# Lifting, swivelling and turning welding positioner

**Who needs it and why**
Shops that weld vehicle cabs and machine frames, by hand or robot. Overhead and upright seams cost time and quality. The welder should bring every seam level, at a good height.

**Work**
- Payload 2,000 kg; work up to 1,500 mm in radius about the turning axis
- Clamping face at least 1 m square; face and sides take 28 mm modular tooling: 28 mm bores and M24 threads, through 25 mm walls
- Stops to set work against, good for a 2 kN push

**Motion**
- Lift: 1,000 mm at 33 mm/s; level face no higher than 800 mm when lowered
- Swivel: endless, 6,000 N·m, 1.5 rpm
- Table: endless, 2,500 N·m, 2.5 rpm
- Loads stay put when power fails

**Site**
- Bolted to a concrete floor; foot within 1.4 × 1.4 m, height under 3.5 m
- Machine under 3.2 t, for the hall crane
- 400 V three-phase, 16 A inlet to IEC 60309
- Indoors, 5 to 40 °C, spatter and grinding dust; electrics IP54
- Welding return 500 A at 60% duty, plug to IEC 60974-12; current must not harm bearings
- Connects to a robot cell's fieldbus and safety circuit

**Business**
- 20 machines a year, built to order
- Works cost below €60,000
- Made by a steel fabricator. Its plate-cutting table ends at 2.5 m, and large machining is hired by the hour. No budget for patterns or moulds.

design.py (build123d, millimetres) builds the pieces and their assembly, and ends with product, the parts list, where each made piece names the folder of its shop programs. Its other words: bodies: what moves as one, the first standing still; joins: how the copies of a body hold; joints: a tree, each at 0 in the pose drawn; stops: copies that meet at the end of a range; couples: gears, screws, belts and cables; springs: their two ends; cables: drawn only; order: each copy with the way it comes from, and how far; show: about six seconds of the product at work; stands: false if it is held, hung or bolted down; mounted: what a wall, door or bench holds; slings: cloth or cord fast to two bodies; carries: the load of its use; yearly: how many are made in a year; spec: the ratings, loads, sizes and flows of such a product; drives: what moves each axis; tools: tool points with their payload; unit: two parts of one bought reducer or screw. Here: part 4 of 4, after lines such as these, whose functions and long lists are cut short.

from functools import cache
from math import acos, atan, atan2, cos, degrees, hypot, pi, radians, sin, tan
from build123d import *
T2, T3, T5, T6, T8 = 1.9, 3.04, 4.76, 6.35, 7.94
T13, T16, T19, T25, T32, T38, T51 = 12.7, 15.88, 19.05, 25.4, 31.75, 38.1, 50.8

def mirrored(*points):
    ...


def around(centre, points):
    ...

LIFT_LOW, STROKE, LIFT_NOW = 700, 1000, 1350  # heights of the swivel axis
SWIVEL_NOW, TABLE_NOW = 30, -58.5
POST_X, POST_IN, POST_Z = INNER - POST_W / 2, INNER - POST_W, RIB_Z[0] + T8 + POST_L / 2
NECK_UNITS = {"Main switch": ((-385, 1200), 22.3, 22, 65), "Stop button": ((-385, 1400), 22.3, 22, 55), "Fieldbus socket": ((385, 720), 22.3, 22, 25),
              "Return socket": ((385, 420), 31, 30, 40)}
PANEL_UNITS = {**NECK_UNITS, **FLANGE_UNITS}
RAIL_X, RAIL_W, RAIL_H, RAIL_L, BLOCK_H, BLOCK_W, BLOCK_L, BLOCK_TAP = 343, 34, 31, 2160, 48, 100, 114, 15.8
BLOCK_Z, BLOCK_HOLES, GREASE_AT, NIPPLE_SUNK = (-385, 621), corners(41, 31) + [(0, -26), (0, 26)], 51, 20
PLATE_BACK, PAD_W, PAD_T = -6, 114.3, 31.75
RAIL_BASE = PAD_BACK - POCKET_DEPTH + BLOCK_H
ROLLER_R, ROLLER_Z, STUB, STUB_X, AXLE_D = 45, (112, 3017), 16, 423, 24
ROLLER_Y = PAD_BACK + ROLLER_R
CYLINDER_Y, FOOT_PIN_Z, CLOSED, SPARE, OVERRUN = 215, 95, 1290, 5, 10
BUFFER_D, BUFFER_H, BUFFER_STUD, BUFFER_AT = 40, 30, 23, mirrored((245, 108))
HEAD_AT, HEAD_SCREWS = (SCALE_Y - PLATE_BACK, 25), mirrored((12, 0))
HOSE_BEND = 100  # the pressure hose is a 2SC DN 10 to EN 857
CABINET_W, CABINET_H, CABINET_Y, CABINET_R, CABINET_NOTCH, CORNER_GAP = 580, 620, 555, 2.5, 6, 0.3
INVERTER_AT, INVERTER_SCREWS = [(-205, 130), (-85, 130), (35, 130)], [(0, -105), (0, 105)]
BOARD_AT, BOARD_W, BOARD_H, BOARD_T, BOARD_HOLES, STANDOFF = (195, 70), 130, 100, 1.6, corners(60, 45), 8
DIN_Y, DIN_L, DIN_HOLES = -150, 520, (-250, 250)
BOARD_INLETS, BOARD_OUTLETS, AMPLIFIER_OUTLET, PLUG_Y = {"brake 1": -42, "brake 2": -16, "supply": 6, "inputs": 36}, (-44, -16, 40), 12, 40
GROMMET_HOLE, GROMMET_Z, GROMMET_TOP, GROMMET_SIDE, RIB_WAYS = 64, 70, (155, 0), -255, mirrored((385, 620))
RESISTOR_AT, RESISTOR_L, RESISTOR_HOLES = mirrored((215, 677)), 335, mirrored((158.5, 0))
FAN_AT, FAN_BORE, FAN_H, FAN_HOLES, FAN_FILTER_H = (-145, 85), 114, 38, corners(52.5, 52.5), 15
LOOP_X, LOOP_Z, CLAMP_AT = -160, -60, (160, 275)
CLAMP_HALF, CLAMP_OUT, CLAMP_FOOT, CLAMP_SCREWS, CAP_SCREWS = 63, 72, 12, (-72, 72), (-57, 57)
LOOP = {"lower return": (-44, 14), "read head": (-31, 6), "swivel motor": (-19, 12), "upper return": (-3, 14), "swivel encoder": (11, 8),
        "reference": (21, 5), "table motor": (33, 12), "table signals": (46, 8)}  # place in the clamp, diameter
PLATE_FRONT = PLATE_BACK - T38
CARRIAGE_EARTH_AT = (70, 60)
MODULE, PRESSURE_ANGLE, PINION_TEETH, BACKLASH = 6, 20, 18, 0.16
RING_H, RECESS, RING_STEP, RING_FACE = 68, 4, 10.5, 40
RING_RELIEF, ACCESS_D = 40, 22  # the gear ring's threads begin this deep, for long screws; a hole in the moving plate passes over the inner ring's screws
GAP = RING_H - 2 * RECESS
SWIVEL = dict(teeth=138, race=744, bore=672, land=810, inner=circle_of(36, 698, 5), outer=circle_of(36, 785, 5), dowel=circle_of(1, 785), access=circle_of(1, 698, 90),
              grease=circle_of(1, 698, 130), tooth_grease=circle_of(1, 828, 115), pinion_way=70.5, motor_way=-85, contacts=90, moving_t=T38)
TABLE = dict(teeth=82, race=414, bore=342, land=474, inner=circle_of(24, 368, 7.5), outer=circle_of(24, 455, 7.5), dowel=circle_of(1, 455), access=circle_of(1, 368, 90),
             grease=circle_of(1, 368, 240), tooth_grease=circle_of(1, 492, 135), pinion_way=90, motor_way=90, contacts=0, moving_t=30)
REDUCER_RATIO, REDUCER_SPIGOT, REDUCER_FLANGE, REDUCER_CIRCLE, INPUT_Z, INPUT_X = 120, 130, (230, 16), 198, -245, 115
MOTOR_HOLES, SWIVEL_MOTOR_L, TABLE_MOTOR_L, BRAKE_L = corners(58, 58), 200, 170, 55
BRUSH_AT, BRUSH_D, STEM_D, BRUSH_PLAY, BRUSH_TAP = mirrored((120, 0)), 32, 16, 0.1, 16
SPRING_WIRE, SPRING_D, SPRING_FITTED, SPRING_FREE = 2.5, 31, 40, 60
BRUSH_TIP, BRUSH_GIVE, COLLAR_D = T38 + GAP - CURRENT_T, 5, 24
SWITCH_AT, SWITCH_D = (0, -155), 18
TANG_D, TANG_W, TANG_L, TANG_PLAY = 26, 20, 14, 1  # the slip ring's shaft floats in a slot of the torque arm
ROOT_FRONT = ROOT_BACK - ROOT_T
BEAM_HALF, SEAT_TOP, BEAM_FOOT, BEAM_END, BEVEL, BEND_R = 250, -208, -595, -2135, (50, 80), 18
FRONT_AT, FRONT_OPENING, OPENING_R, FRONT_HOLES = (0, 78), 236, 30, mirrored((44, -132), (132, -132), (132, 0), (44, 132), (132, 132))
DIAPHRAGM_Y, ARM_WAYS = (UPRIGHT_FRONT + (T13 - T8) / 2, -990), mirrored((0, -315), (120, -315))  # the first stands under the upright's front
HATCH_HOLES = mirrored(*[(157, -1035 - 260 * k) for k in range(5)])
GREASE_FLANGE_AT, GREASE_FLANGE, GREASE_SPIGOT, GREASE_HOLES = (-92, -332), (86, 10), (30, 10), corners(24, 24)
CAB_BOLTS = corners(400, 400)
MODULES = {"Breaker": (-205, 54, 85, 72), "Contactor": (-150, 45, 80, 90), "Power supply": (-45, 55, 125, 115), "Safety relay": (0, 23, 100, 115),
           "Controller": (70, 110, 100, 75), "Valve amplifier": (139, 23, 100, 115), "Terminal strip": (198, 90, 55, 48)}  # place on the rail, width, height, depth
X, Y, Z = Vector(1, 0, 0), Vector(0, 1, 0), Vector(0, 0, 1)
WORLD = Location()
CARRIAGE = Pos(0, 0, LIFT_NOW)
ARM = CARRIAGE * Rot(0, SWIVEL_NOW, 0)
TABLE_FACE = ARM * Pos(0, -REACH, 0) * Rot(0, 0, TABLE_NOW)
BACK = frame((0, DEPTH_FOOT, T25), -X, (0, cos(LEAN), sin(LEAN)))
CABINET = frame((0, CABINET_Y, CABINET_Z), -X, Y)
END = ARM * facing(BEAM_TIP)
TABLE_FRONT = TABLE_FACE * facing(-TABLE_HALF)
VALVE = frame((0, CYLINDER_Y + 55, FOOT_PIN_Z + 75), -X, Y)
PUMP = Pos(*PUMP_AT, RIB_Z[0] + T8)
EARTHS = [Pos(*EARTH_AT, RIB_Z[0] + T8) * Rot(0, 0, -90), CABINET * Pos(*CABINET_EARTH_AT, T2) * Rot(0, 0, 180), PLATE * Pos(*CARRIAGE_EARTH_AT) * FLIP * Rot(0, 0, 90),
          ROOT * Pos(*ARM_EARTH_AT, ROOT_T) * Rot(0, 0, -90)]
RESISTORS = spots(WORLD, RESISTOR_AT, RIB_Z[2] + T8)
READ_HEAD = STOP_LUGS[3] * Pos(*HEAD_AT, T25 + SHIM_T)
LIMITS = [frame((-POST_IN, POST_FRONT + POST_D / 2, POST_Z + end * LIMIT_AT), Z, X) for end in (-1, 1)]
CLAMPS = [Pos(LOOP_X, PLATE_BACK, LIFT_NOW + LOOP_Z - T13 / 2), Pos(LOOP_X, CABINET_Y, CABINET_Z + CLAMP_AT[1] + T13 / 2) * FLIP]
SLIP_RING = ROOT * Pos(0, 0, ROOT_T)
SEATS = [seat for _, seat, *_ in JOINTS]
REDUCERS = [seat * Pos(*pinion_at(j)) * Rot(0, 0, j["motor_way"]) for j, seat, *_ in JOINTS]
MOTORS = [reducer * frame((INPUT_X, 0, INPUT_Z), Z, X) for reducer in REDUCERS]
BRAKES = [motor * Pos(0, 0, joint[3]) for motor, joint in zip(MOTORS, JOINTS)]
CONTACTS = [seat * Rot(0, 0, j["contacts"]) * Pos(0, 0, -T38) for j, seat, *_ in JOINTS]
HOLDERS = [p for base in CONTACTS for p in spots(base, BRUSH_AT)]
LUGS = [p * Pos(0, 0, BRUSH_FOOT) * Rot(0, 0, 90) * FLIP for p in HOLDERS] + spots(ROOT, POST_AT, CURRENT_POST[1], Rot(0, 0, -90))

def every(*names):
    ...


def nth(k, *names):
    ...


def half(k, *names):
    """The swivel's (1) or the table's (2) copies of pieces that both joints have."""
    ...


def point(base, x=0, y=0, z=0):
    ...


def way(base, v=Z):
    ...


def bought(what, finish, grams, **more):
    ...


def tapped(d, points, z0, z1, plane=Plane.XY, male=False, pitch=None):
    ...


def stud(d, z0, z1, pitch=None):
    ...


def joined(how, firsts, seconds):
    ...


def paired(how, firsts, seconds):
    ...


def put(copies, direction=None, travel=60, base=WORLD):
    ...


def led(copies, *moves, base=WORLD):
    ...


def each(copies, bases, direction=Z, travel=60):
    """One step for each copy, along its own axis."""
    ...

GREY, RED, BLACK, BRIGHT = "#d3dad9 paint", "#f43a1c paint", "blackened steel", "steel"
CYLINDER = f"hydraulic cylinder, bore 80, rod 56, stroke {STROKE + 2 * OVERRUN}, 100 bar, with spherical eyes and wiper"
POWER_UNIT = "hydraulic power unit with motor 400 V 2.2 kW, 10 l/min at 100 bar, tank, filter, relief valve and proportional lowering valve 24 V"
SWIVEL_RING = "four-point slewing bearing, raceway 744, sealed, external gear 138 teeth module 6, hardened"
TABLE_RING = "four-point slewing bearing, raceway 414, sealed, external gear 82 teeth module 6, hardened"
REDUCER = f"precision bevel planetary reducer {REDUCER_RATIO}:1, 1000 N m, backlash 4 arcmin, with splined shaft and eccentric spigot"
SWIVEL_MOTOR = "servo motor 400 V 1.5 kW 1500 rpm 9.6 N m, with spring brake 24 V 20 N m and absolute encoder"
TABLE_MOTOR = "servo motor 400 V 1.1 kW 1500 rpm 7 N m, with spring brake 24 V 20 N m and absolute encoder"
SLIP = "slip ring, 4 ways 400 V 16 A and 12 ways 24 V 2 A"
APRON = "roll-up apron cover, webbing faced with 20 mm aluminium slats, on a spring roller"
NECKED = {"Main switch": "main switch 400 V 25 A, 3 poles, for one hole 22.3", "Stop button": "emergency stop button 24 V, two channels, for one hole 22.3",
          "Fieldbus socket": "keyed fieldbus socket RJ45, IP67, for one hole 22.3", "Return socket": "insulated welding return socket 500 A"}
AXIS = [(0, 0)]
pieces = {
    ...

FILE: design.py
    "Clamping bolt": bought("ball-lock clamping bolt 28", "stainless steel", 480),
    "Screw bolt": bought("screw bolt M24 for clamping tables", BRIGHT, 330, threads=stud(24, -20, -50)),
    "Rail": bought("profile rail for roller guides, size 35", BRIGHT, 13100),
    "Guide block": bought("flanged roller guide block size 35, preloaded, with wipers and top grease port", BRIGHT, 1750,
                          threads=tapped(10, [(y, x) for x, y in BLOCK_HOLES], BLOCK_H, BLOCK_H - BLOCK_TAP) + tapped(6, [(GREASE_AT, 0)], BLOCK_H - 0.5, BLOCK_H - 9)),
    "Cylinder barrel": bought(CYLINDER, "black paint", 27000, threads=tapped(8, mirrored((42, 75)), -55, -37, Plane.XZ)),
    "Cylinder rod": bought(CYLINDER, "chrome", 24000),
    "Holding valve": bought("load-holding seat valve 24 V 20 W with burst valve", "zinc steel", 2500),
    "Power unit": bought(POWER_UNIT, "#2b4f86 paint", 43000),
    "Buffer": bought("rubber buffer 40 x 30 with stud M8", "black rubber", 70, threads=stud(8, 0, -BUFFER_STUD)),
    "Limit switch": bought("inductive limit switch 24 V, 40 mm cube, range 15 mm", "yellow plastic", 130),
    "Height scale": bought("magnetic scale for absolute linear encoder, self-adhesive", "stainless steel", 65),
    "Read head": bought("absolute linear encoder read head 24 V", "black plastic", 90, threads=tapped(6, HEAD_SCREWS, 0, 18)),
    "Roller": bought(APRON, BRIGHT, 3300),
    "Roller drum": bought(APRON, "aluminium", 3700),
    "Lower apron": bought(APRON, "aluminium", 3900, material="fabric"),
    "Upper apron": bought(APRON, "aluminium", 4800, material="fabric"),
    "Swivel inner ring": bought(SWIVEL_RING, BRIGHT, 32000),
    "Swivel gear ring": bought(SWIVEL_RING, BRIGHT, 38000, threads=tapped(12, SWIVEL["outer"], RING_H - RING_RELIEF, RING_STEP)),
    "Table inner ring": bought(TABLE_RING, BRIGHT, 17000),
    "Table gear ring": bought(TABLE_RING, BRIGHT, 20000, threads=tapped(12, TABLE["outer"], RING_H - RING_RELIEF, RING_STEP)),
    "Reducer case": bought(REDUCER, "#2b4f86 paint", 24000, threads=tapped(10, around((0, INPUT_Z), MOTOR_HOLES), INPUT_X, INPUT_X - 14, Plane.YZ)),
    "Reducer output": bought(REDUCER, BRIGHT, 8000, threads=tapped(10, AXIS, 39, 17)),
    "Reducer input": bought(REDUCER, BRIGHT, 800),
    "Swivel stator": bought(SWIVEL_MOTOR, "black paint", 8500),
    "Swivel rotor": bought(SWIVEL_MOTOR, BRIGHT, 4500),
    "Swivel brake": bought(SWIVEL_MOTOR, "zinc steel", 2600),
    "Swivel encoder": bought(SWIVEL_MOTOR, "aluminium", 350),
    "Table stator": bought(TABLE_MOTOR, "black paint", 7000),
    "Table rotor": bought(TABLE_MOTOR, BRIGHT, 3700),
    "Table brake": bought(TABLE_MOTOR, "zinc steel", 2600),
    "Table encoder": bought(TABLE_MOTOR, "aluminium", 350),
    "Reference switch": bought("inductive reference switch 24 V, M18 x 1", "nickel", 90, threads=stud(SWITCH_D, 0, T38 + GAP - 11, 1)),
    "Cable lug": bought("copper cable lug 50 mm2, hole 8.4", "tin", 40),
    "Earth lug": bought("earth ring terminal 2.5 mm2, hole 6.4", "tin", 2),
    "Slip ring case": bought(SLIP, "aluminium", 1800),
    "Slip ring shaft": bought(SLIP, BRIGHT, 2000),
    "Inverter": bought("inverter 400 V 2.2 kW 5.5 A with heat sink, fan, brake chopper, brake output and safe torque off", "dark grey plastic", 1900),
    "Brake resistor": bought("braking resistor 150 ohm 500 W, aluminium-housed, with thermal switch", "aluminium", 1000),
    "Fan": bought("axial fan 120 x 38, 24 V 7 W, 200 m3/h", "black plastic", 260),
    "Fan filter": bought("fan guard 120 with filter mat, IP54", "black plastic", 60),
    "Door filter": bought("snap-in inlet filter for opening 125, with mat, IP54", "light grey plastic", 170),
    "DIN rail": bought("top-hat rail 35 x 7.5", "zinc steel", 180),
    "Breaker": bought("circuit breaker 400 V 16 A, 3 poles, with rail clip", "light grey plastic", 350),
    "Contactor": bought("contactor 400 V 18 A, coil 24 V, with rail clip", "dark grey plastic", 450),
    "Power supply": bought("power supply 400 V to 24 V 5 A, with rail clip", "aluminium", 650),
    "Safety relay": bought("two-channel safety relay 24 V with instant and delayed contacts, with rail clip", "yellow plastic", 190),
    "Controller": bought("programmable controller 24 V with fieldbus port and analogue output, with rail clip", "dark grey plastic", 420),
    "Valve amplifier": bought("proportional valve amplifier 24 V 1.2 A, current-controlled, with ramps, dither and freewheel diode, input 0 to 10 V, with rail clip", "light grey plastic", 170),
    "Terminal strip": bought("terminal strip 400 V 24 A with earth terminals, with rail clip", "light grey plastic", 220),
    "Grommet": bought("rubber membrane grommet 54 for hole 64, IP54", "black rubber", 10, material="rubber"),
    "Plate grommet": bought("rubber grommet 54 for hole 64 in 8 mm plate", "black rubber", 16, material="rubber"),
    "Mains inlet": bought("appliance inlet CEE 400 V 16 A, 5 poles", "red plastic", 170),
    **{name: bought(NECKED[name], finish, grams, threads=stud(NECK_UNITS[name][2], 0, -T5 - 12, 1.5))
       for name, finish, grams in (("Main switch", "yellow plastic", 70), ("Stop button", "red plastic", 50), ("Fieldbus socket", "black plastic", 20), ("Return socket", "black plastic", 130))},
    **{f"{name} back": bought(NECKED[name], "black plastic", grams, threads=tapped(NECK_UNITS[name][2], AXIS, 0, -14, pitch=1.5))
       for name, grams in (("Main switch", 120), ("Stop button", 70), ("Fieldbus socket", 15), ("Return socket", 130))},
    "Pendant socket": bought("keyed socket M23, 24 V, 17 poles", "nickel", 60),
    "Cell socket": bought("keyed socket M23, 24 V, 12 poles", "nickel", 60),
    "Pendant": bought("pendant 24 V with hold-to-run axis buttons, speed knob, emergency stop and holding magnet 200 N", "yellow plastic", 900),
    "Cab": bought("excavator cab, the workpiece", BRIGHT, 420000, prop=True),
}

DRIVE_CASE = ("Reducer case", "Reducer washer", "Reducer screw", "Motor screw", "Inner ring screw", "Brush holder", "Brush spring", "Holder washer", "Holder screw", "Reference switch")
EARTH_JOINT = ("Earth lug", "Earth washer", "Earth screw")
BRUSHES = list(enumerate(zip(HOLDERS, ("carriage", "carriage", "arm", "arm")), 1))
DRUMS = ("lower drum", "upper drum")
DRIVEN = ("Ring dowel", "Current ring", "Reference screw")
bodies = {
    "column": [],
    "carriage": every("Carriage plate", "Block pad", "Block screw", "Guide block", "Block nipple", "Apron bar", "Apron cover", "Cover screw", "Apron screw", "Cheek", "Stop lug", "Pinion housing", "Guard band", "Guard lip",
                      "Pinion cover", "Pinion cover screw", "Slip ring shaft", "Torque arm", "Torque arm screw, thread lock", "Swivel inner ring", "Swivel stator", "Swivel brake",
                      "Swivel encoder", "Cylinder rod", "Read head", "Shim", "Read head screw")
    + half(1, *DRIVE_CASE, "Cable clamp", "Clamp screw", "Clamp cap", "Cap screw") + nth(2, "Cylinder pin", "End washer", "Washer screw") + nth(3, *EARTH_JOINT) + half(1, "Grease nipple"),
    **{name: [drum] for name, drum in zip(DRUMS, every("Roller drum"))},
    "swivel pinion": nth(1, "Pinion", "Reducer output") + nth(3, "End washer", "Washer screw"),
    "swivel rotor": nth(1, "Swivel rotor", "Reducer input"),
    "arm": every("Root plate", "Beam", "Diaphragm", "Deck", "Upright", "Upright side", "Upright cap", "Web", "Seat plate", "End plate", "Grease flange", "Grease flange screw", "Front cover",
                 "Front cover screw", "Hatch cover", "Hatch screw", "Blanking screw", "Swivel gear ring", "Slip ring case", "Slip ring screw", "Table inner ring", "Table stator",
                 "Table brake", "Table encoder", "Gear ring screw", "Access plug", "Root cover", "Hood band", "Hood lid", "Hood post", "Hood screw", "Ring insulator", "Current post",
                 "Ring bush", "Ring bolt", "Ring washer", "Ring nut")
    + half(1, *DRIVEN) + half(2, *DRIVE_CASE, "Grease nipple") + nth(4, *EARTH_JOINT) + every("Cable lug")[4:] + every("Plate grommet")[2:],
    "table pinion": nth(2, "Pinion", "Reducer output") + nth(4, "End washer", "Washer screw"),
    "table rotor": ["Table rotor-1", "Reducer input-2"],
    "table": every("Table gear ring", "Faceplate", "Spigot", "Dowel", "Hub plate", "Table screw", "Table top", "Table side", "Long rib", "Cross rib", "Guard plate", "Guard screw",
                   "Work stop", "Wide stop", "Clamping bolt", "Screw bolt", "Cab", "Cab bolt", "Faceplate screw", "Current ring screw") + half(2, *DRIVEN),
    **{f"brush {k}": nth(k, "Brush", "Cable lug", "Lug screw") for k, _ in BRUSHES},
}

# Welds are MAG. A fillet's leg is 0.7 x the thinner plate, 3 at least and 8 at most; under a cover, strip or stop the weld lies in a groove and is dressed flush.
#   Side walls to base plate: bevelled, right through from outside, with a cover fillet of 3; no bead inside, where the roller brackets lie.
#   Top frame to walls: in a groove 8 deep, from above. The walls' seams: right through, ground flush.
#   Cabinet rib to back wall: fillet of 4, which leaves 6 to the seal.
#   Rail pads: fillet of 6 on the outer side; on the inner side the groove at the post's corner is filled to 8, behind the scale's edge.
#   Block pads: fillets of 8 along both sides and none across the ends; they pass the apron guides by 2.7 and the reducer's flange by 2.6. Apron bars: fillets of 5.
#   Cheeks: bevelled, right through from outside, with a cover fillet of 5; at the lift's peak force they bear 45 MPa.
#   Guard band: stitches of 3 x 40 at 150, clear of the blocks' screws. Deck to seat plate: fillet of 6 from above only.
#   Arm to root plate, and the knee: right through, with cover fillets of 5. The knee's toes are ground: at full load they bear under 90 MPa.
#   Table, top and sides: grooves 10 deep outside, milled flush, and fillets of 6 inside, which end 4.6 short of the bores.
#   Table ribs: stitches of 6 x 50 at 100 on both sides, each midway between two holes of the row beside it; at their ends fillets of 6 on the inner side,
#   broken for 40 at the side's middle hole. They bear under 25 MPa, and every bore keeps a flat back for the bolts' balls.
# Beads and their grooves are left off
# Seats, threads and the faces under lugs and current rings are masked from the paint.
# Each weldment is stress-relieved at 600 C before its seats are cut, which no step lists
# Column, carriage, arm and table then go whole to a floor borer. The programs for those cuts hold each piece alone
RIBS, SIDES = every("Floor rib", "Cabinet rib", "Middle rib", "Head rib"), every("Table side")
joins = [
    *joined("weld", ["Base plate-1"], every("Clevis lug", "Lower side wall", "Lower back wall", "Gusset")),
    *joined("weld", every("Lower side wall"), RIBS),
    *paired("weld", ["Lower back wall-1"] * 3 + ["Upper back wall-1"], RIBS),
    *joined("weld", every("Rail post"), RIBS),
    *paired("weld", every("Rail post"), every("Rail pad")),
    *paired("weld", every("Lower side wall") * 3, every("Rail post", "Upper side wall", "Front bar")),
    *paired("weld", every("Upper side wall"), every("Front bar")),
    *paired("weld", sorted(every("Lower side wall") * 2), every("Gusset")),
    *joined("weld", ["Lower back wall-1"], every("Lower side wall", "Upper back wall")),
    *joined("weld", every("Upper side wall"), every("Upper back wall", "Top frame")),
    *joined("weld", every("Front bar"), every("Cross bar")),
    ["Top frame-1", "Upper back wall-1", "weld"],
    *joined("weld", ["Middle rib-1"], every("Cabinet stay")),
    *joined("weld", ["Carriage plate-1"], every("Block pad", "Cheek", "Stop lug", "Pinion housing", "Guard band")),
    *joined("weld", every("Block pad"), every("Apron bar")),
    ["Guard band-1", "Guard lip-1", "weld"],
    *joined("weld", ["Root plate-1"], every("Beam", "Deck", "Upright side", "Upright cap", "Web")),
    *joined("weld", ["Beam-1"], every("Diaphragm", "Deck", "Seat plate", "End plate")),
    *joined("weld", ["Deck-1"], every("Diaphragm", "Upright", "Upright side")),
    *joined("weld", every("Upright side"), every("Upright", "Upright cap")),
    *paired("weld", sorted(every("Upright side") * 2) + ["Upright cap-1"] * 2, every("Web")),
    ["Upright-1", "Upright cap-1", "weld"],
    ["Hood band-1", "Hood lid-1", "weld"],
    *joined("weld", ["Seat plate-1"], every("Deck", "End plate")),
    *joined("weld", ["Table top-1"], every("Table side", "Long rib", "Cross rib")),
    *paired("weld", SIDES, SIDES[1:] + SIDES[:1]),
    *joined("weld", every("Long rib"), SIDES[1::2]),
    *joined("weld", every("Cross rib"), SIDES[::2]),
    *joined("weld", ["Hub plate-1"], every("Long rib", "Cross rib")),
    *joined("press", ["Faceplate-1"], every("Spigot", "Dowel")),
    *paired("press", every("Swivel gear ring", "Table gear ring"), every("Ring dowel")),
    *joined("press", ["Lower back wall-1"], every("Door pin")),
    ["Root plate-1", "Access plug-1", "press"],
    ["Door filter-1", "Cabinet door-1", "snap"],
    ["Cabinet seal-1", "Lower back wall-1", "glue"],
    *joined("press", ["Cabinet-1"], every("Standoff", "Clinch nut", "Earth nut")),
    *joined("snap", ["DIN rail-1"], every(*MODULES)),
    *joined("snap", every("Clamping bolt"), ["Table side-1"]),  # a screw in each bolt drives its five balls out behind the wall
    *paired("glue", every("Lower apron", "Upper apron"), every("Roller drum")),  # the webbing's end is bonded to the drum, under a clamping strip
    ["Height scale-1", "Rail pad-2", "glue"],
    ["Pendant-1", "Lower back wall-1", "magnet"],
]


def drive_steps(k, name):
    """Reducer, motor and pinion of joint k, built aside."""
    reducer, motor = REDUCERS[k - 1], MOTORS[k - 1]
    return {"group": f"{name.lower()} drive", "steps": [
        put(nth(k, "Reducer case", "Reducer output", "Reducer input")),
        put(every(*[f"{name} {piece}" for piece in ("stator", "rotor", "brake", "encoder")]), Z, 70, motor),
        put(half(k, "Motor screw"), Z, 40, motor),
        put(nth(k, "Pinion"), Z, 70, reducer),
        put(nth(k + 2, "End washer"), Z, 20, reducer),
        put(nth(k + 2, "Washer screw"), Z, 40, reducer)]}


def ring_steps(k, name):
    """The dowel of joint k is pressed in while the slewing ring is still loose, with the anvil under the gear ring, so that no force passes the balls."""
    return {"group": f"{name.lower()} ring", "steps": [put(every(f"{name} gear ring", f"{name} inner ring")), put(half(k, "Ring dowel"), Z, 40, SEATS[k - 1])]}


def joint_steps(k, name):
    """Slewing ring, drive, brushes and reference switch of joint k, on its fixed plate. The table's come in through the hatch."""
    seat, inward = SEATS[k - 1], 0.5 * (k - 1)
    from_below = lambda copies, points: [led([c], (0, 0, -110), (-inward * x - 1, -inward * y, 0), (0, 0, -350), base=seat) for c, (x, y) in zip(copies, points)]
    return [
        ring_steps(k, name), put([f"@{name.lower()} ring"], Z, 100, seat), put(half(k, "Inner ring screw"), Z, 80, seat),
        *from_below(half(k, "Brush holder", "Reference switch"), BRUSH_AT + [SWITCH_AT]),
        *[put(half(k, name), -Z, 30, seat) for name in ("Holder washer", "Holder screw")],
        put(half(k, "Brush spring"), Z, 100, seat), put(half(k, "Brush"), Z, 120, seat), put(half(k, "Cable lug"), -Z, 20, seat), put(half(k, "Lug screw"), -Z, 30, seat),
        drive_steps(k, name), put([f"@{name.lower()} drive"], -Z, 450, seat), put(half(k, "Reducer washer"), -Z, 10, seat), put(half(k, "Reducer screw"), -Z, 45, seat)]


def through_front(copies):
    """Pieces round the middle of the root plate come in through the upright's opening."""
    return led(copies, (0, -112, 0), (0, 0, FRONT_AT[1]), (0, -300, 0), base=ARM)


def gear_ring_steps():
    """The swivel's screws; the eight inside the beam come in through the hatch under them, where an angle driver has 230 of room."""
    screws = list(zip(every("Gear ring screw"), SWIVEL["outer"]))
    inside = lambda x, z: abs(x) < BEAM_HALF and z < 0
    return [*[put([c], -Y, 150) for c, at in screws if not inside(*at)], *[led([c], (0, -150, 0), (-x, 0, 0), (0, 0, -400), base=ARM) for c, (x, z) in screws if inside(x, z)]]


def clamp_steps(k):
    return [put(half(k, name), Y, 40, CLAMPS[k - 1]) for name in ("Cable clamp", "Clamp screw", "Clamp cap", "Cap screw")]


def door_steps(k, leaf, *fittings):
    """A door gets its handle, and is hung on its pins."""
    return [{"group": f"door {k}", "steps": [put([leaf]), put([f"Door handle-{k}", *fittings], Z, 40, BACK), put(every("Handle screw")[2 * k - 2:2 * k], -Z, 20, BACK)]},
            put([f"@door {k}"], Z, 40, BACK)]


order = [
    # the column is welded, painted and anchored
    put(every("Base plate")), put(every("Clevis lug", "Lower side wall"), Z), put(every("Floor rib"), -Y, 900), put(every("Rail post"), -Y, 200), put(every("Rail pad"), -Y, 100),
    put(every("Cabinet rib", "Middle rib"), Y, 700), put(every("Cabinet stay"), Y, 200), put(every("Head rib"), Z), put(every("Upper side wall"), Z), put(every("Front bar"), -Y), put(every("Cross bar"), -Y),
    put(every("Top frame"), Z), put(every("Lower back wall"), Y), put(every("Upper back wall"), Z, 60, BACK), put(every("Gusset"), Z, 200), put(every("Anchor"), Z),
    # guides, stops and aprons' rollers
    put(every("Rail"), -Y, 120), put(every("Rail screw"), -Y), led(half(1, "Guide block"), (0, 0, 1500), (0, -150, 0)), led(half(2, "Guide block"), (0, 0, 500), (0, -150, 0)),
    put(half(1, "Buffer"), Z, 30), put(half(2, "Buffer"), -Z, 30), put(every("Limit switch"), X), put(every("Limit screw"), X), put(every("Height scale"), -X, 30),
    *[led([f"Roller bracket-{k}"], (way_in, 0, 0), (0, 120, 0), (0, 0, 400), (0, -500, 0)) for k, way_in in ((1, 250), (2, -250))],
    *[led([f"Roller bracket-{k}"], (way_in, 0, 0), (0, 0, -200), (0, -400, 0)) for k, way_in in ((3, 250), (4, -250))],
    put([f"Bracket screw-{k}" for k in (1, 2, 3, 4, 9, 10, 11, 12)], -X, 30), put([f"Bracket screw-{k}" for k in (5, 6, 7, 8, 13, 14, 15, 16)], X, 30),
    led(nth(1, "Roller", "Roller drum"), (0, 0, -40.5), (0, -150, 0)), put(nth(2, "Roller", "Roller drum"), -Y, 150), put(every("Roller screw"), -Y, 40),
    # controls; grommets are folded into their holes and spring open there
    put(every(*PANEL_UNITS, "Door pin"), Z, 90, BACK), put(every("Inlet screw", "Socket screw"), Z, 20, BACK), put(every("Cabinet seal"), -Y, 800),
    *[led(every(f"{name} back"), (0, 0, -40), (-0.7 * x, 0, 0), (0, 0, -900), base=BACK) for name, ((x, _), *_) in NECK_UNITS.items()],
    {"put": every("Plate grommet")[:2], "in_place": "opened"},
    {"group": "cabinet", "steps": [
        put(every("Cabinet")), put(every("Standoff", "Earth nut") + every("Clinch nut")[:8], -Y, 20), put(every("Clinch nut")[8:10], Y, 200), led(every("Clinch nut")[10:], (0, 0, -20), (0, 200, 0)),
        {"put": every("Grommet"), "in_place": "opened"}, *[put([copy], Y, 200) for copy in nth(2, *EARTH_JOINT)], put(every("Inverter", "DIN rail", "Driver board"), Y, 200),
        put(every("Inverter screw", "DIN rail screw", "Board screw"), Y, 20), put(every(*MODULES), Y, 200), put(every("Fan"), Z), put(every("Fan filter"), Z), put(every("Fan screw"), Z, 80), *clamp_steps(2)]},
    put(every("Cabinet spacer"), -Y, 800), put(["@cabinet"], -Y, 800), led(every("Cabinet screw"), (0, 0, 120), (0, 400, 0)),
    *[led([copy], (way_in, 0, 0), (0, 42, 0), (0, 0, -60), (0, 200, 0)) for copy, way_in in zip(every("Stay screw"), (-60, 60))],
    *[led(half(k, name), (0, 0, 110), (way_in, 0, 0), (0, 300, 0)) for name in ("Brake resistor", "Resistor screw") for k, way_in in ((1, 110), (2, -110))],
    *[led([copy], (0, 0, 300), (-200, 0, 0), (0, 300, 0)) for copy in nth(1, *EARTH_JOINT)],
    # hydraulics
    led(every("Power unit"), (0, 0, 130), (0, 450, 0)), led(every("Pump screw"), (0, 0, 400), (0, 500, 0)),
    led(every("Cylinder barrel", "Cylinder rod"), (0, 0, 180), (0, -320, 0)),
    put(["Cylinder pin-1"], -X, 100), put(["End washer-1"], X, 20), put(["Washer screw-1"], X, 40), put(every("Holding valve"), Z, 120), put(every("Valve screw"), Y, 70),
    # apron guides, edge strips and carriage
    put(every("Apron guide"), -Y), put(half(1, "Guide screw, thread lock"), X), put(half(2, "Guide screw, thread lock"), -X), put(every("Edge strip"), -Y), put(every("Strip screw"), -Y, 25),
    {"group": "carriage", "steps": [
        put(every("Carriage plate")), put(every("Block pad"), Y), put(every("Apron bar"), Y), put(every("Cheek", "Stop lug"), Y), put(every("Guard band"), -Y), put(every("Pinion housing"), -Y),
        put(every("Guard lip"), -Y), *joint_steps(1, "Swivel"), put(every("Pinion cover"), -Y), put(every("Pinion cover screw"), -Y, 20), put(every("Torque arm"), -Y, 100),
        put(every("Torque arm screw, thread lock"), -Y, 100), *[put([copy], Y, 40) for copy in half(1, "Grease nipple") + nth(3, *EARTH_JOINT)], *clamp_steps(1)]},
    put(["@carriage"], -Y, 400), put(every("Block screw", "Block nipple"), -Y, 90), put(["Cylinder pin-2"], -X, 100), put(["End washer-2"], X, 20), put(["Washer screw-2"], X, 40),
    *[led(every(name), (0, 130, 0), (0, 0, 1400)) for name in ("Shim", "Read head")], led(every("Read head screw"), (-60, 0, 0), (0, 130, 0), (0, 0, 1400)),
    {"put": every("Lower apron", "Upper apron"), "in_place": "wound"}, put(every("Apron cover"), -Y, 100), put(every("Apron screw"), -Y, 100),
    led(half(1, "Cover screw"), (0, 0, -30), (0, -100, 0)), led(half(2, "Cover screw"), (0, 0, 30), (0, -100, 0)),

    # arm
    {"group": "arm", "steps": [
        put(every("Beam")), put(every("Diaphragm"), Z, 400, ARM), put(every("Root plate"), Y), put(every("Seat plate"), Z, 60, ARM), put(every("End plate"), -Y),
        put(every("Deck"), Z, 800, ARM), put(every("Upright side"), Z, 60, ARM), put(every("Upright"), -Y, 200), put(every("Upright cap"), -Y, 300), put(every("Web"), -Y, 300),
        put(every("Ring insulator"), Y, 30), put(every("Current post"), Y, 60), through_front(every("Ring bush")), put(["Current ring-1"], Y, 30), put(every("Ring bolt") + ["Reference screw-1"], Y, 100),
        through_front(every("Cable lug")[4:]), through_front(every("Ring washer")), through_front(every("Ring nut")), *[put([copy], -Y, 300) for copy in nth(4, *EARTH_JOINT)],
        {"put": every("Plate grommet")[2:], "in_place": "opened"}, led(["Grease nipple-3"], (0, 0, -110), (90, -90, 0), (0, 0, -350), base=ARM), *joint_steps(2, "Table"),
        put(every("Grease flange"), -Y, 30), put(every("Grease flange screw") + ["Grease nipple-4"], -Y, 30), put(every("Blanking screw"), -X, 20, ARM), put(every("Hood post"), Z, 30, ARM),
        {"group": "hood", "steps": [put(every("Hood lid")), put(every("Hood band"), -Z, 30, ARM)]}, put(["@hood"], Z, 100, ARM), put(every("Hood screw"), Z, 20, ARM),
        {"group": "faceplate", "steps": [
            put(every("Faceplate")), put(every("Spigot", "Dowel"), Z, 40, ARM), put(["Current ring-2"], -Z, 30, ARM), put(every("Current ring screw") + ["Reference screw-2"], -Z, 40, ARM)]},
        put(["@faceplate"], Z, 60, ARM), put(every("Faceplate screw"), Z, 90, ARM), put(every("Hatch cover"), -Z, 30, ARM), put(every("Hatch screw")[:len(HATCH_HOLES)], -Z, 20, ARM)]},
    put(["@arm"], -Y, 100), *gear_ring_steps(), put(every("Access plug"), -Y, 30),
    through_front(every("Slip ring case", "Slip ring shaft")), put(every("Slip ring screw"), -Y, 35),
    put(every("Front cover"), -Y, 30), put(every("Front cover screw"), -Y, 20), put(every("Root cover"), -Z, 30, ARM), put(every("Hatch screw")[len(HATCH_HOLES):], -Z, 20, ARM),
    # covers
    put(every("Bottom panel", "Top panel"), -Y), put(every("Panel screw"), -Y, 25),
    *door_steps(1, "Service door-1"), *door_steps(2, "Service door-2"), put(every("Door gasket"), Z, 40, BACK), *door_steps(3, "Cabinet door-1", "Door filter-1"),
    put(every("Door screw", "Pendant"), Z, 30, BACK),
    put(every("Lid"), Z), put(every("Lid screw", "Load ring"), Z, 30), put(every("Load ring bolt"), Z),
    put(["Service prop-1"], -X), put(["Service prop-2"], X), put(half(1, "Prop screw"), -X), put(half(2, "Prop screw"), X),
    # table and work
    {"group": "table top", "steps": [
        put(every("Table top")), *each(SIDES, [ARM] * 4, -Z), put(every("Long rib"), -Z, 200, ARM), put(every("Cross rib"), -Z, 200, ARM), put(every("Hub plate"), -Z, 150, ARM),
        put(every("Guard plate"), -Z, 30, ARM), put(every("Guard screw"), -Z, 20, ARM)]},
    put(["@table top"], Z, 150, ARM), put(every("Table screw"), Z, 160, ARM),
    put(every("Work stop", "Wide stop"), Z, 40, TABLE_FRONT), put(every("Clamping bolt", "Screw bolt"), Z, 80, TABLE_FRONT),
    put(every("Cab"), Z, 300, ARM), *[led([c], (0, 0, 600), (0, -y, 0), (1200, 0, 0), base=TABLE_FACE) for c, (x, y) in zip(every("Cab bolt"), CAB_BOLTS)],
]


def at(base, *points):
    return [(base * Pos(*p)).position for p in points]


def run(body, d, corners, radius=None):
    """Straight runs from corner to corner, with bends of that radius, or of 3.2 diameters."""
    ways = [(b - a).normalized() for a, b in zip(corners, corners[1:])]
    stations = [(corners[0], ways[0])]
    for corner, before, after in zip(corners[1:], ways, ways[1:]):
        lead = (radius or 3.2 * d) * tan(radians(before.get_angle(after)) / 2)
        stations += [(corner - before * lead, before), (corner + after * lead, after)] if lead > 0.5 else [(corner, after)]
    return [[body, [round(v, 2) for v in p], [round(v, 4) for v in heading]] for p, heading in stations + [(corners[-1], ways[-1])]]


def cable(d, *legs, body="column", colour="black", radius=None):
    return {"d": d, "finish": f"{colour} rubber", "through": run(body, d, sum(legs, []), radius)}


def loop(name, feed, onward, colour="black"):
    """A cable that hangs in the loop between the two clamps; 1.6 m of it lie there, enough for the whole stroke."""
    x, d = LOOP_X + LOOP[name][0], LOOP[name][1]
    down, up = at(WORLD, (x, CABINET_Y - CLAMP_OUT, feed[-1].Z), (x, CABINET_Y - CLAMP_OUT, 800)), at(CARRIAGE, (x, LANE, LOOP_Z - T13), (x, LANE, onward[0][2]), *onward)
    return {"d": d, "finish": f"{colour} rubber", "through": run("column", d, feed + down) + run("carriage", d, up)}


def terminal(name, side, x=0, z=30):
    """A terminal on the top (1) or bottom (-1) of a module in the cabinet."""
    place, _, height, _ = MODULES[name]
    return place + x, DIN_Y + side * height / 2, z


def inverter(k, side, x=0, z=30):
    return INVERTER_AT[k][0] + x, INVERTER_AT[k][1] + side * 95, z


def plug(x, side):
    return BOARD_AT[0] + x, BOARD_AT[1] + side * BOARD_H / 2, STANDOFF + BOARD_T + 5


def link(d, a, b, y, colour="black"):
    """A lead inside the cabinet, which crosses over at height y."""
    return cable(d, at(CABINET, a, (a[0], y, a[2]), (b[0], y, b[2]), b), colour=colour)


def from_top(end, x, z, rise=45, k=0):
    """From a terminal up through top grommet k of the cabinet, at x and z from its middle."""
    x, z, y = GROMMET_TOP[k] + x, GROMMET_Z + z, (CABINET_H / 2 + end[1]) / 2
    return at(CABINET, end, (end[0], y, end[2]), (x, y, z), (x, CABINET_H / 2 + rise, z))


def to_resistor(k):
    return at(RESISTORS[k], *[((1 - 2 * k) * x, 15, 18) for x in (203, RESISTOR_L / 2 - 20)])


def from_side(side, y, z, *inside):
    """Through a side grommet, at y and z from its middle, and on inside the cabinet."""
    y, z = GROMMET_SIDE + y, GROMMET_Z + z
    return at(CABINET, (side * (CABINET_W / 2 + 50), y, z), (inside[0][0], y, z), *inside)


def behind(name, x=0, run_out=50):
    """From the back of a switch or socket into the column."""
    (x0, y), _, _, depth, *_ = PANEL_UNITS[name]
    return at(BACK, (x0 + x, y, -depth), (x0 + x, y, -depth - run_out))


def on_strip(x):
    place, _, _, depth = MODULES["Terminal strip"]
    return (place + x, DIN_Y - 10, depth + 45), (place + x, DIN_Y - 10, depth)


def on_carriage(base, *p):
    return tuple((base * Pos(*p)).position - CARRIAGE.position)


def along_beam(x, y, z=0):
    """From y in the upright, through the grommets of both diaphragms."""
    return at(ARM, (x, y, ARM_WAYS[0][1] + z), (x, DIAPHRAGM_Y[1] - 50, ARM_WAYS[0][1] + z))


def from_slip_ring(x, z):
    return at(ARM, (x, ROOT_FRONT - 120, 0), (x, -310, 0)) + along_beam(x, -310, z)


# Rails
#   400 V 3 ~ 16 A: mains inlet > main switch > breaker > two contactors in series > three inverters of 5.5 A (8 A for 60 s).
#   24 V 5 A: power supply, fed from the breaker > controller, safety relay, sensors and the cabinet's fan (1.2 A).
#   24 V switched, 3.2 A: safety relay's delayed contact > driver board (4 A fuse) > two brakes of 0.7 A, the holding valve of 0.8 A and the valve amplifier, 0.9 A.
#   Welding return, 500 A at 60%: table > current ring > two brushes > "table return" > copper posts > insulated current ring > two brushes > return socket,
#   in 2 x 50 mm2. From the table's brushes on it touches no frame, so neither bearing lies beside it.
#   Protective earth: mains inlet > earth screws of the column and the cabinet, and on in each mains cable to the inverters and motors;
#   in "table motor" to the slip ring, and from its two sides to the earth screws of the carriage and the arm.
# Loads and inputs
#   Pump motor, 4.7 A: inverter 1, "pump motor". Holding valve: driver board, channel 3, "holding valve".
#   Lowering valve, 0 to 0.8 A: valve amplifier, "lowering valve". The controller sets its current by "valve set value" and closes the loop on the read head,
#   so that the lift ramps and creeps down to a taught height. The amplifier is fed from the board's fuse by "amplifier supply", and dies with it at a stop.
#   Table motor, 2.6 A, and its brake: inverter 2 and channel 2, "table motor" (4 x 1.5 + 2 x 0.75 mm2), the slip ring and "table motor in the arm".
#   Swivel motor, 3.5 A, and its brake: inverter 3 and channel 1, "swivel motor". Swivel encoder: inverter 3, "swivel encoder".
#   A sinking load gives back 800 W at the swivel and 550 W at the table: the choppers of inverters 3 and 2, each with its own braking resistor.
#   Table encoder and reference switch: inverter 2, "table signals", the slip ring, "table encoder" and "table reference".
#   Read head and swivel reference switch: controller, "read head" and "reference". Limit switches and pendant: controller, over the terminal strip.
#   Each brake has two switches in series: the controller's transistor in its minus lead, and in its plus lead a relay that only its inverter's brake output
#   pulls in, by "brake release". The relay's break contact reports back, and each switch is tried alone at every start.
#   Stop buttons on the column and the pendant, and the cell's stop and gate by "cell stop": both channels of the safety relay, which also answers the cell.
#   Its instant contacts have the inverters brake to a stand in 0.2 s and close the brakes (stop category 1); 0.5 s later it opens the contactors, takes the
#   torque off and cuts the driver board. Each coil empties into a suppressor, so that at a power cut too a brake closes in 0.04 s.
#   The robot's controller commands and reads the three axes: fieldbus socket > "fieldbus" > controller.
# Oil: pump > check valve > "pressure hose" > holding valve > under the piston. The lift sinks by its own weight, through the holding
#   and lowering valves to the tank. The rod's side breathes through "leak hose".
# The loop hangs free, without an energy chain
# The pendant's lead is 5 m long, and only one hank of it is drawn
# Each lead has all its cores in one sheath, and the cabinet's leads cross without ducts
LANE, SHAFT_END = PLATE_BACK + CLAMP_OUT, PLATE_FRONT + TANG_L - T3 - 2
MOTOR_SOCKET, ENCODER_SOCKET = on_carriage(MOTORS[0], 105, 0, SWIVEL_MOTOR_L - 35), on_carriage(BRAKES[0], 58, 0, BRAKE_L + 20)
LOWER_LUG, UPPER_LUG, SWITCH_END, HEAD_END = on_carriage(LUGS[0], 42, 0, 9), on_carriage(LUGS[1], 42, 0, 9), on_carriage(CONTACTS[0], *SWITCH_AT, -18), on_carriage(READ_HEAD, 0, -14, 22)
wiring = {
    "mains": cable(13, behind("Mains inlet", -10, 131), behind("Main switch", -10, 61)[::-1]),
    "earth": cable(4, behind("Mains inlet", 8, 140), at(EARTHS[0], (70, 0, 3.5), (22, 0, 3.5)), colour="green"),
    "earth in the arm": cable(4, at(SLIP_RING, (0, 30, 120), (0, 30, 150), (0, 100, 150)), at(EARTHS[3], (60, 0, 3.5), (22, 0, 3.5)), body="arm", colour="green"),
    "earth in the cabinet": cable(4, behind("Mains inlet", 14, 172), at(WORLD, (371, 606, 975)), at(CABINET, (-325, -262, 51), (-262, -262, 51)), at(EARTHS[1], (60, 0, 3.5), (22, 0, 3.5)), colour="green"),
    "earth on the carriage": cable(4, at(CARRIAGE, (8, SHAFT_END, -3), (8, 35, -3), (CARRIAGE_EARTH_AT[0], 35, -3)), at(EARTHS[2], (63, 0, 3.5), (22, 0, 3.5)), body="carriage", colour="green"),
    "swivel resistor": cable(7, from_top(inverter(2, 1, -23, GROMMET_Z), 12, 0, 123, 1)[::3], to_resistor(0), colour="white"),
    "table resistor": cable(7, from_top(inverter(1, 1, 20, GROMMET_Z), -12, 0, 123, 1), to_resistor(1), colour="white"),
    **{f"fan {pole}": link(2, (FAN_AT[0], CABINET_H / 2, FAN_AT[1] + z), terminal("Power supply", 1, -15, 72 + z), -55, colour) for pole, z, colour in (("plus", 2, "red"), ("minus", -2, "blue"))},
    "switched mains": cable(13, behind("Main switch", 12, 50), at(WORLD, (373, 615, 1010)), at(CABINET, (-205, -243, 60), terminal("Breaker", -1, 0, 50))),
    "breaker to contactor": link(8, terminal("Breaker", 1, -15), terminal("Contactor", 1), -70),
    "between contactors": link(8, terminal("Contactor", -1, -10), terminal("Contactor", -1, 57), -225),
    **{f"inverter {k + 1} supply": link(6, terminal("Contactor", 1, 35 + 12 * k), inverter(k, -1, 25), -40 - 10 * k) for k in range(3)},
    "power supply": link(6, terminal("Breaker", 1, 10, 48), terminal("Power supply", 1, 0, 48), -20),
    "24 V to safety relay": link(4, terminal("Power supply", -1, 10), terminal("Safety relay", -1), -232, "blue"),
    "24 V to controller": link(4, terminal("Power supply", -1, -10), terminal("Controller", -1, -30), -244, "blue"),
    "contactor coil 1": link(4, terminal("Safety relay", 1, -6, 62), terminal("Contactor", 1, 0, 56), -60, "blue"),
    "contactor coil 2": link(4, terminal("Safety relay", 1, -6, 72), terminal("Contactor", 1, 47, 56), -72, "blue"),
    **{f"inverter {k + 1} torque off": link(4, terminal("Safety relay", 1, 6 * k - 6, 78), inverter(k, -1, 0, 115), 8 * k - 10, "yellow") for k in range(3)},
    "bus": link(5, terminal("Controller", 1, -40, 45), inverter(2, -1, 35, 80), -30, "purple"),
    **{f"bus {k + 1}": link(5, inverter(k, 1, 30, 130), inverter(k + 1, 1, -30, 130), 250, "purple") for k in range(2)},
    "board supply": link(5, terminal("Safety relay", 1, 5, 15), plug(BOARD_INLETS["supply"], -1), -10, "blue"),
    "board inputs": link(6, terminal("Controller", 1, 30, 15), plug(BOARD_INLETS["inputs"], -1), -40, "grey"),
    "field inputs": link(8, terminal("Controller", 1, 45, 28), terminal("Terminal strip", 1, 0, 25), -65, "grey"),
    "pendant stop": link(4, terminal("Safety relay", -1, 0, 15), terminal("Terminal strip", -1, -30, 15), -222, "yellow"),
    **{f"brake {k + 1}": link(4, plug(BOARD_OUTLETS[1 - k], 1), inverter(k + 1, 1, 20, 15), 262 - 12 * k, "blue") for k in range(2)},
    **{f"brake release {k + 1}": link(4, inverter(2 - k, -1, -20, 15), plug(BOARD_INLETS[f"brake {k + 1}"], -1), 2 - 6 * k, "white") for k in range(2)},
    "quick stop": link(4, terminal("Safety relay", 1, 0, 38), terminal("Controller", 1, -20, 38), -82, "yellow"),
    "cell stop": cable(7, behind("Cell socket", 0, 130), at(WORLD, (-385, 626, 985)), at(CABINET, (240, -271, 60), (6, -271, 45), terminal("Safety relay", -1, 6, 45)), colour="yellow"),
    "fieldbus": cable(6, behind("Fieldbus socket", 12, 135), at(WORLD, (-397, 626, 996)), at(CABINET, (240, -258, 70), (100, -258, 45), terminal("Controller", -1, 25, 45)), colour="green"),
    "stop button": cable(6, behind("Stop button", 0, 40), at(WORLD, (340, 643, 1330)), from_side(-1, 5, 18, (0, -228, 72), terminal("Safety relay", -1, 0, 70)), colour="yellow"),
    "pump motor": cable(10, at(PUMP, (135, 0, 250), (135, 0, 400), (372, 29, 400), (372, 29, 772)), at(CABINET, (-250, -268, 74), (-250, -100, 100), inverter(0, -1, -35, 100)), colour="orange"),
    "lowering valve": cable(5, at(PUMP, (0, -30, 290), (0, -30, 360), (-363, 17, 360), (-363, 17, 804)), at(CABINET, (300, -236, 66), (MODULES["Valve amplifier"][0], -236, 66), terminal("Valve amplifier", -1, 0, 66))),
    "valve set value": link(4, terminal("Controller", 1, 46, 15), terminal("Valve amplifier", 1, 6, 15), -80, "grey"),
    "amplifier supply": cable(4, at(CABINET, plug(AMPLIFIER_OUTLET, 1), (BOARD_AT[0] + AMPLIFIER_OUTLET, 145, 15), (BOARD_AT[0] + AMPLIFIER_OUTLET, 145, 60),
                                    (MODULES["Valve amplifier"][0], -40, 60), terminal("Valve amplifier", 1, 0, 60)), colour="blue"),
    "holding valve": cable(5, at(VALVE, (0, 25, 100), (0, 25, 130), (0, 430, 130), (0, 430, 360), (366, 430, 360), (366, 812, 360)), at(CABINET, (252, -271, 75), (255, -150, 66), (255, 150, 40), (BOARD_AT[0] + BOARD_OUTLETS[2], 150, 15), plug(BOARD_OUTLETS[2], 1))),
    **{f"limit switch {k + 1}": cable(5, at(LIMITS[k], (0, -20, 20), (0, -90, 20)), at(WORLD, (20 - POST_IN, LIMITS[k].position.Y + 90, 998 + 10 * k), (-340, 300, 998 + 10 * k)), from_side(1, 10 * k, -15, *on_strip(12 * k - 20)), colour="grey") for k in range(2)},
    "pendant socket": cable(9, behind("Pendant socket", 0, 100), at(WORLD, (-385, 642, 1003)), at(CABINET, (210, -250, 87), *on_strip(25)), colour="grey"),
    "pendant": cable(9, at(BACK, (400, 1225, 28), (400, 1170, 28), (310, 1110, 60), (310, 560, 60), (385, 560, 60), (385, 1050, 60), (385, 1050, 25))),
    "swivel motor": loop("swivel motor", from_top(inverter(2, 1, 0, 68), 9, -9), [(0, LANE - 10, MOTOR_SOCKET[2]), (MOTOR_SOCKET[0], LANE - 16, MOTOR_SOCKET[2]), MOTOR_SOCKET], "orange"),
    "swivel encoder": loop("swivel encoder", from_top(inverter(2, 1, 0, 85), -5, 3), [(ENCODER_SOCKET[0], LANE, ENCODER_SOCKET[2]), ENCODER_SOCKET], "grey"),
    "table motor": loop("table motor", from_top(inverter(1, 1, 0, 25), -15, -14, 72), [(0, LANE, 5), (0, SHAFT_END, 5)], "orange"),
    "table signals": loop("table signals", from_top(inverter(1, 1, 0, 118), -16, 13, 86), [(0, LANE, -7), (0, SHAFT_END, -7)], "grey"),
    "read head": loop("read head", from_top(terminal("Controller", 1, 40, 45), 21, 5), [(HEAD_END[0], LANE, 250), (*HEAD_END[:2], 330), HEAD_END], "grey"),
    "reference": loop("reference", from_top(terminal("Controller", 1, 25, 45), 6, 18, 57), [(60, LANE, 25), (110, LANE, 0), (SWITCH_END[0], LANE, 0), SWITCH_END], "grey"),
    "lower return": loop("lower return", behind("Return socket", -9, 162) + at(WORLD, (-376, 603, 1612), (-376, CABINET_Y - CLAMP_OUT, 1612)), [(-204, 160, 0), (-204, 160, LOWER_LUG[2]), (-95, 160, LOWER_LUG[2]), (-95, *LOWER_LUG[1:]), LOWER_LUG]),
    "upper return": loop("upper return", behind("Return socket", 9, 162) + at(WORLD, (-394, 603, 1632), (-394, CABINET_Y - CLAMP_OUT, 1632)), [(-90, *UPPER_LUG[1:]), UPPER_LUG]),
    "table motor in the arm": cable(12, from_slip_ring(0, 5), at(MOTORS[1], (158, 0, TABLE_MOTOR_L - 35), (105, 0, TABLE_MOTOR_L - 35)), body="arm", colour="orange"),
    "table encoder": cable(8, from_slip_ring(14, -10), at(BRAKES[1], (123, 0, BRAKE_L + 20), (58, 0, BRAKE_L + 20)), body="arm", colour="grey"),
    "table reference": cable(5, from_slip_ring(-14, -10), at(ARM, (-150, -1200, -330), (-150, -1950, -330)), at(CONTACTS[1], (*SWITCH_AT, -84), (*SWITCH_AT, -18)), body="arm", colour="grey"),
    **{f"table return {k + 1}": cable(14, at(LUGS[2 + k], (42, 0, 9), (90, 0, 9), (200, 0, 36)), along_beam(x, -240)[::-1], at(ARM, (x, -240, -190)), at(LUGS[4 + k], (90, 0, 9), (42, 0, 9)), body="arm") for k, (x, _) in enumerate(BRUSH_AT)},
    "pressure hose": cable(18, at(VALVE, (-35, 75, 22), (-35, 223, 22)), at(PUMP, (25, -75, 180)), radius=HOSE_BEND),
    "leak hose": cable(10, at(WORLD, (0, CYLINDER_Y + 55, 1280), (0, 320, 1280), (0, 320, 540)), at(PUMP, (-80, -40, 327), (-80, -40, 237.5))),
    "grease line": cable(6, at(END, (*GREASE_FLANGE_AT, T13 - GREASE_SPIGOT[1])), at(CONTACTS[1], (*TABLE["grease"][0], -86), (*TABLE["grease"][0], 0)), body="arm", colour="white"),
}
cables = list(wiring.values())

LOW, HIGH = LIFT_LOW - LIFT_NOW, LIFT_LOW + STROKE - LIFT_NOW
product = {
    "name": "LP 2000 three-axis welding positioner",
    "yearly": 20,
    "pieces": pieces,
    "bodies": bodies,
    "joins": joins,
    # Swivel and table turn without end. Low down, the controller limits the swivel so that arm, table and work clear the floor and the base.
    "joints": [
        {"name": "lift", "type": "slide", "on": "column", "moves": "carriage", "at": [RAIL_X, RAIL_BASE, LIFT_NOW], "axis": [0, 0, 1], "range": [LOW - SPARE, HIGH + SPARE]},
        {"name": "swivel", "type": "hinge", "on": "carriage", "moves": "arm", "at": point(SEATS[0], z=GAP / 2), "axis": [0, 1, 0]},
        {"name": "swivel pinion", "type": "hinge", "on": "carriage", "moves": "swivel pinion", "at": point(REDUCERS[0], z=-60), "axis": [0, 1, 0]},
        {"name": "swivel rotor", "type": "hinge", "on": "carriage", "moves": "swivel rotor", "at": point(MOTORS[0], z=20), "axis": way(MOTORS[0])},
        {"name": "table", "type": "hinge", "on": "arm", "moves": "table", "at": point(SEATS[1], z=GAP / 2), "axis": way(ARM)},
        {"name": "table pinion", "type": "hinge", "on": "arm", "moves": "table pinion", "at": point(REDUCERS[1], z=-60), "axis": way(ARM)},
        {"name": "table rotor", "type": "hinge", "on": "arm", "moves": "table rotor", "at": point(MOTORS[1], z=20), "axis": way(MOTORS[1])},
        *[{"name": name, "type": "hinge", "on": "column", "moves": name, "at": [0, ROLLER_Y, z], "axis": [-1, 0, 0]} for name, z in zip(DRUMS, ROLLER_Z)],
        *[{"name": f"brush {k}", "type": "slide", "on": on, "moves": f"brush {k}", "at": point(holder, z=60), "axis": way(holder), "range": [-BRUSH_GIVE, 0]} for k, (holder, on) in BRUSHES],
    ],
    "stops": [
        {"joint": "lift", "at": LOW - SPARE, "between": ["Stop lug-1", "Buffer-1"]}, {"joint": "lift", "at": HIGH + SPARE, "between": ["Stop lug-3", "Buffer-3"]},
        *[{"joint": f"brush {k}", "at": -BRUSH_GIVE, "between": nth(k, "Brush", "Brush holder")} for k, _ in BRUSHES],
        *[{"joint": f"brush {k}", "at": 0, "between": [f"Brush-{k}", f"Current ring-{(k + 1) // 2}"]} for k, _ in BRUSHES],
    ],
    "springs": [{"copy": f"Brush spring-{k}", "from": [on, point(holder)], "to": [f"brush {k}", point(holder, z=SPRING_FITTED)]} for k, (holder, on) in BRUSHES],
    "couples": [
        {"follows": "swivel pinion", "drive": "swivel", "ratio": -SWIVEL["teeth"] / PINION_TEETH, "between": ["Pinion-1", "Swivel gear ring-1"]},
        {"follows": "swivel rotor", "drive": "swivel pinion", "ratio": REDUCER_RATIO, "between": ["Reducer input-1", "Reducer output-1"], "unit": True},
        {"follows": "table pinion", "drive": "table", "ratio": -TABLE["teeth"] / PINION_TEETH, "between": ["Pinion-2", "Table gear ring-1"]},
        {"follows": "table rotor", "drive": "table pinion", "ratio": REDUCER_RATIO, "between": ["Reducer input-2", "Reducer output-2"], "unit": True},
    ],
    "drives": [
        {"joint": "lift", "by": ["Cylinder barrel-1", "Cylinder rod-1"], "rated": 45000, "peak": 50000, "speed": 33, "brake": True},
        {"joint": "swivel", "by": ["Swivel stator-1", "Swivel rotor-1"], "rated": 6000, "peak": 9000, "speed": 9, "brake": True},
        {"joint": "table", "by": ["Table stator-1", "Table rotor-1"], "rated": 2500, "peak": 4000, "speed": 15, "brake": True},
    ],
    "tools": [{"on": "Table top-1", "at": point(TABLE_FACE), "payload_kg": 2000}],
    "carries": [{"on": ["Table top-1"], "newtons": 19620}],
    # Each apron's far end is paid out and taken up by its spring roller, so that it stays flat and never folds
    "slings": [[band, drum, "carriage"] for band, drum in zip(every("Lower apron", "Upper apron"), DRUMS)],
    "cables": cables,
    "order": order,
    "show": [{"move": {"lift": HIGH, "swivel": -SWIVEL_NOW}, "seconds": 1.5}, {"move": {"swivel": -90, "table": 90}, "seconds": 2},
             {"move": {"swivel": -SWIVEL_NOW, "table": 238.5}, "seconds": 2}, {"move": {"lift": LOW}, "seconds": 1.5}, {"move": {"lift": 0, "table": 360}, "seconds": 1.5},
             {"move": {"swivel": 0}, "seconds": 1}],
    "stands": False,
    "mounted": every("Base plate", "Anchor"),
    "spec": {"grams": 2920000, "volts": 400, "watts": 5000},
}
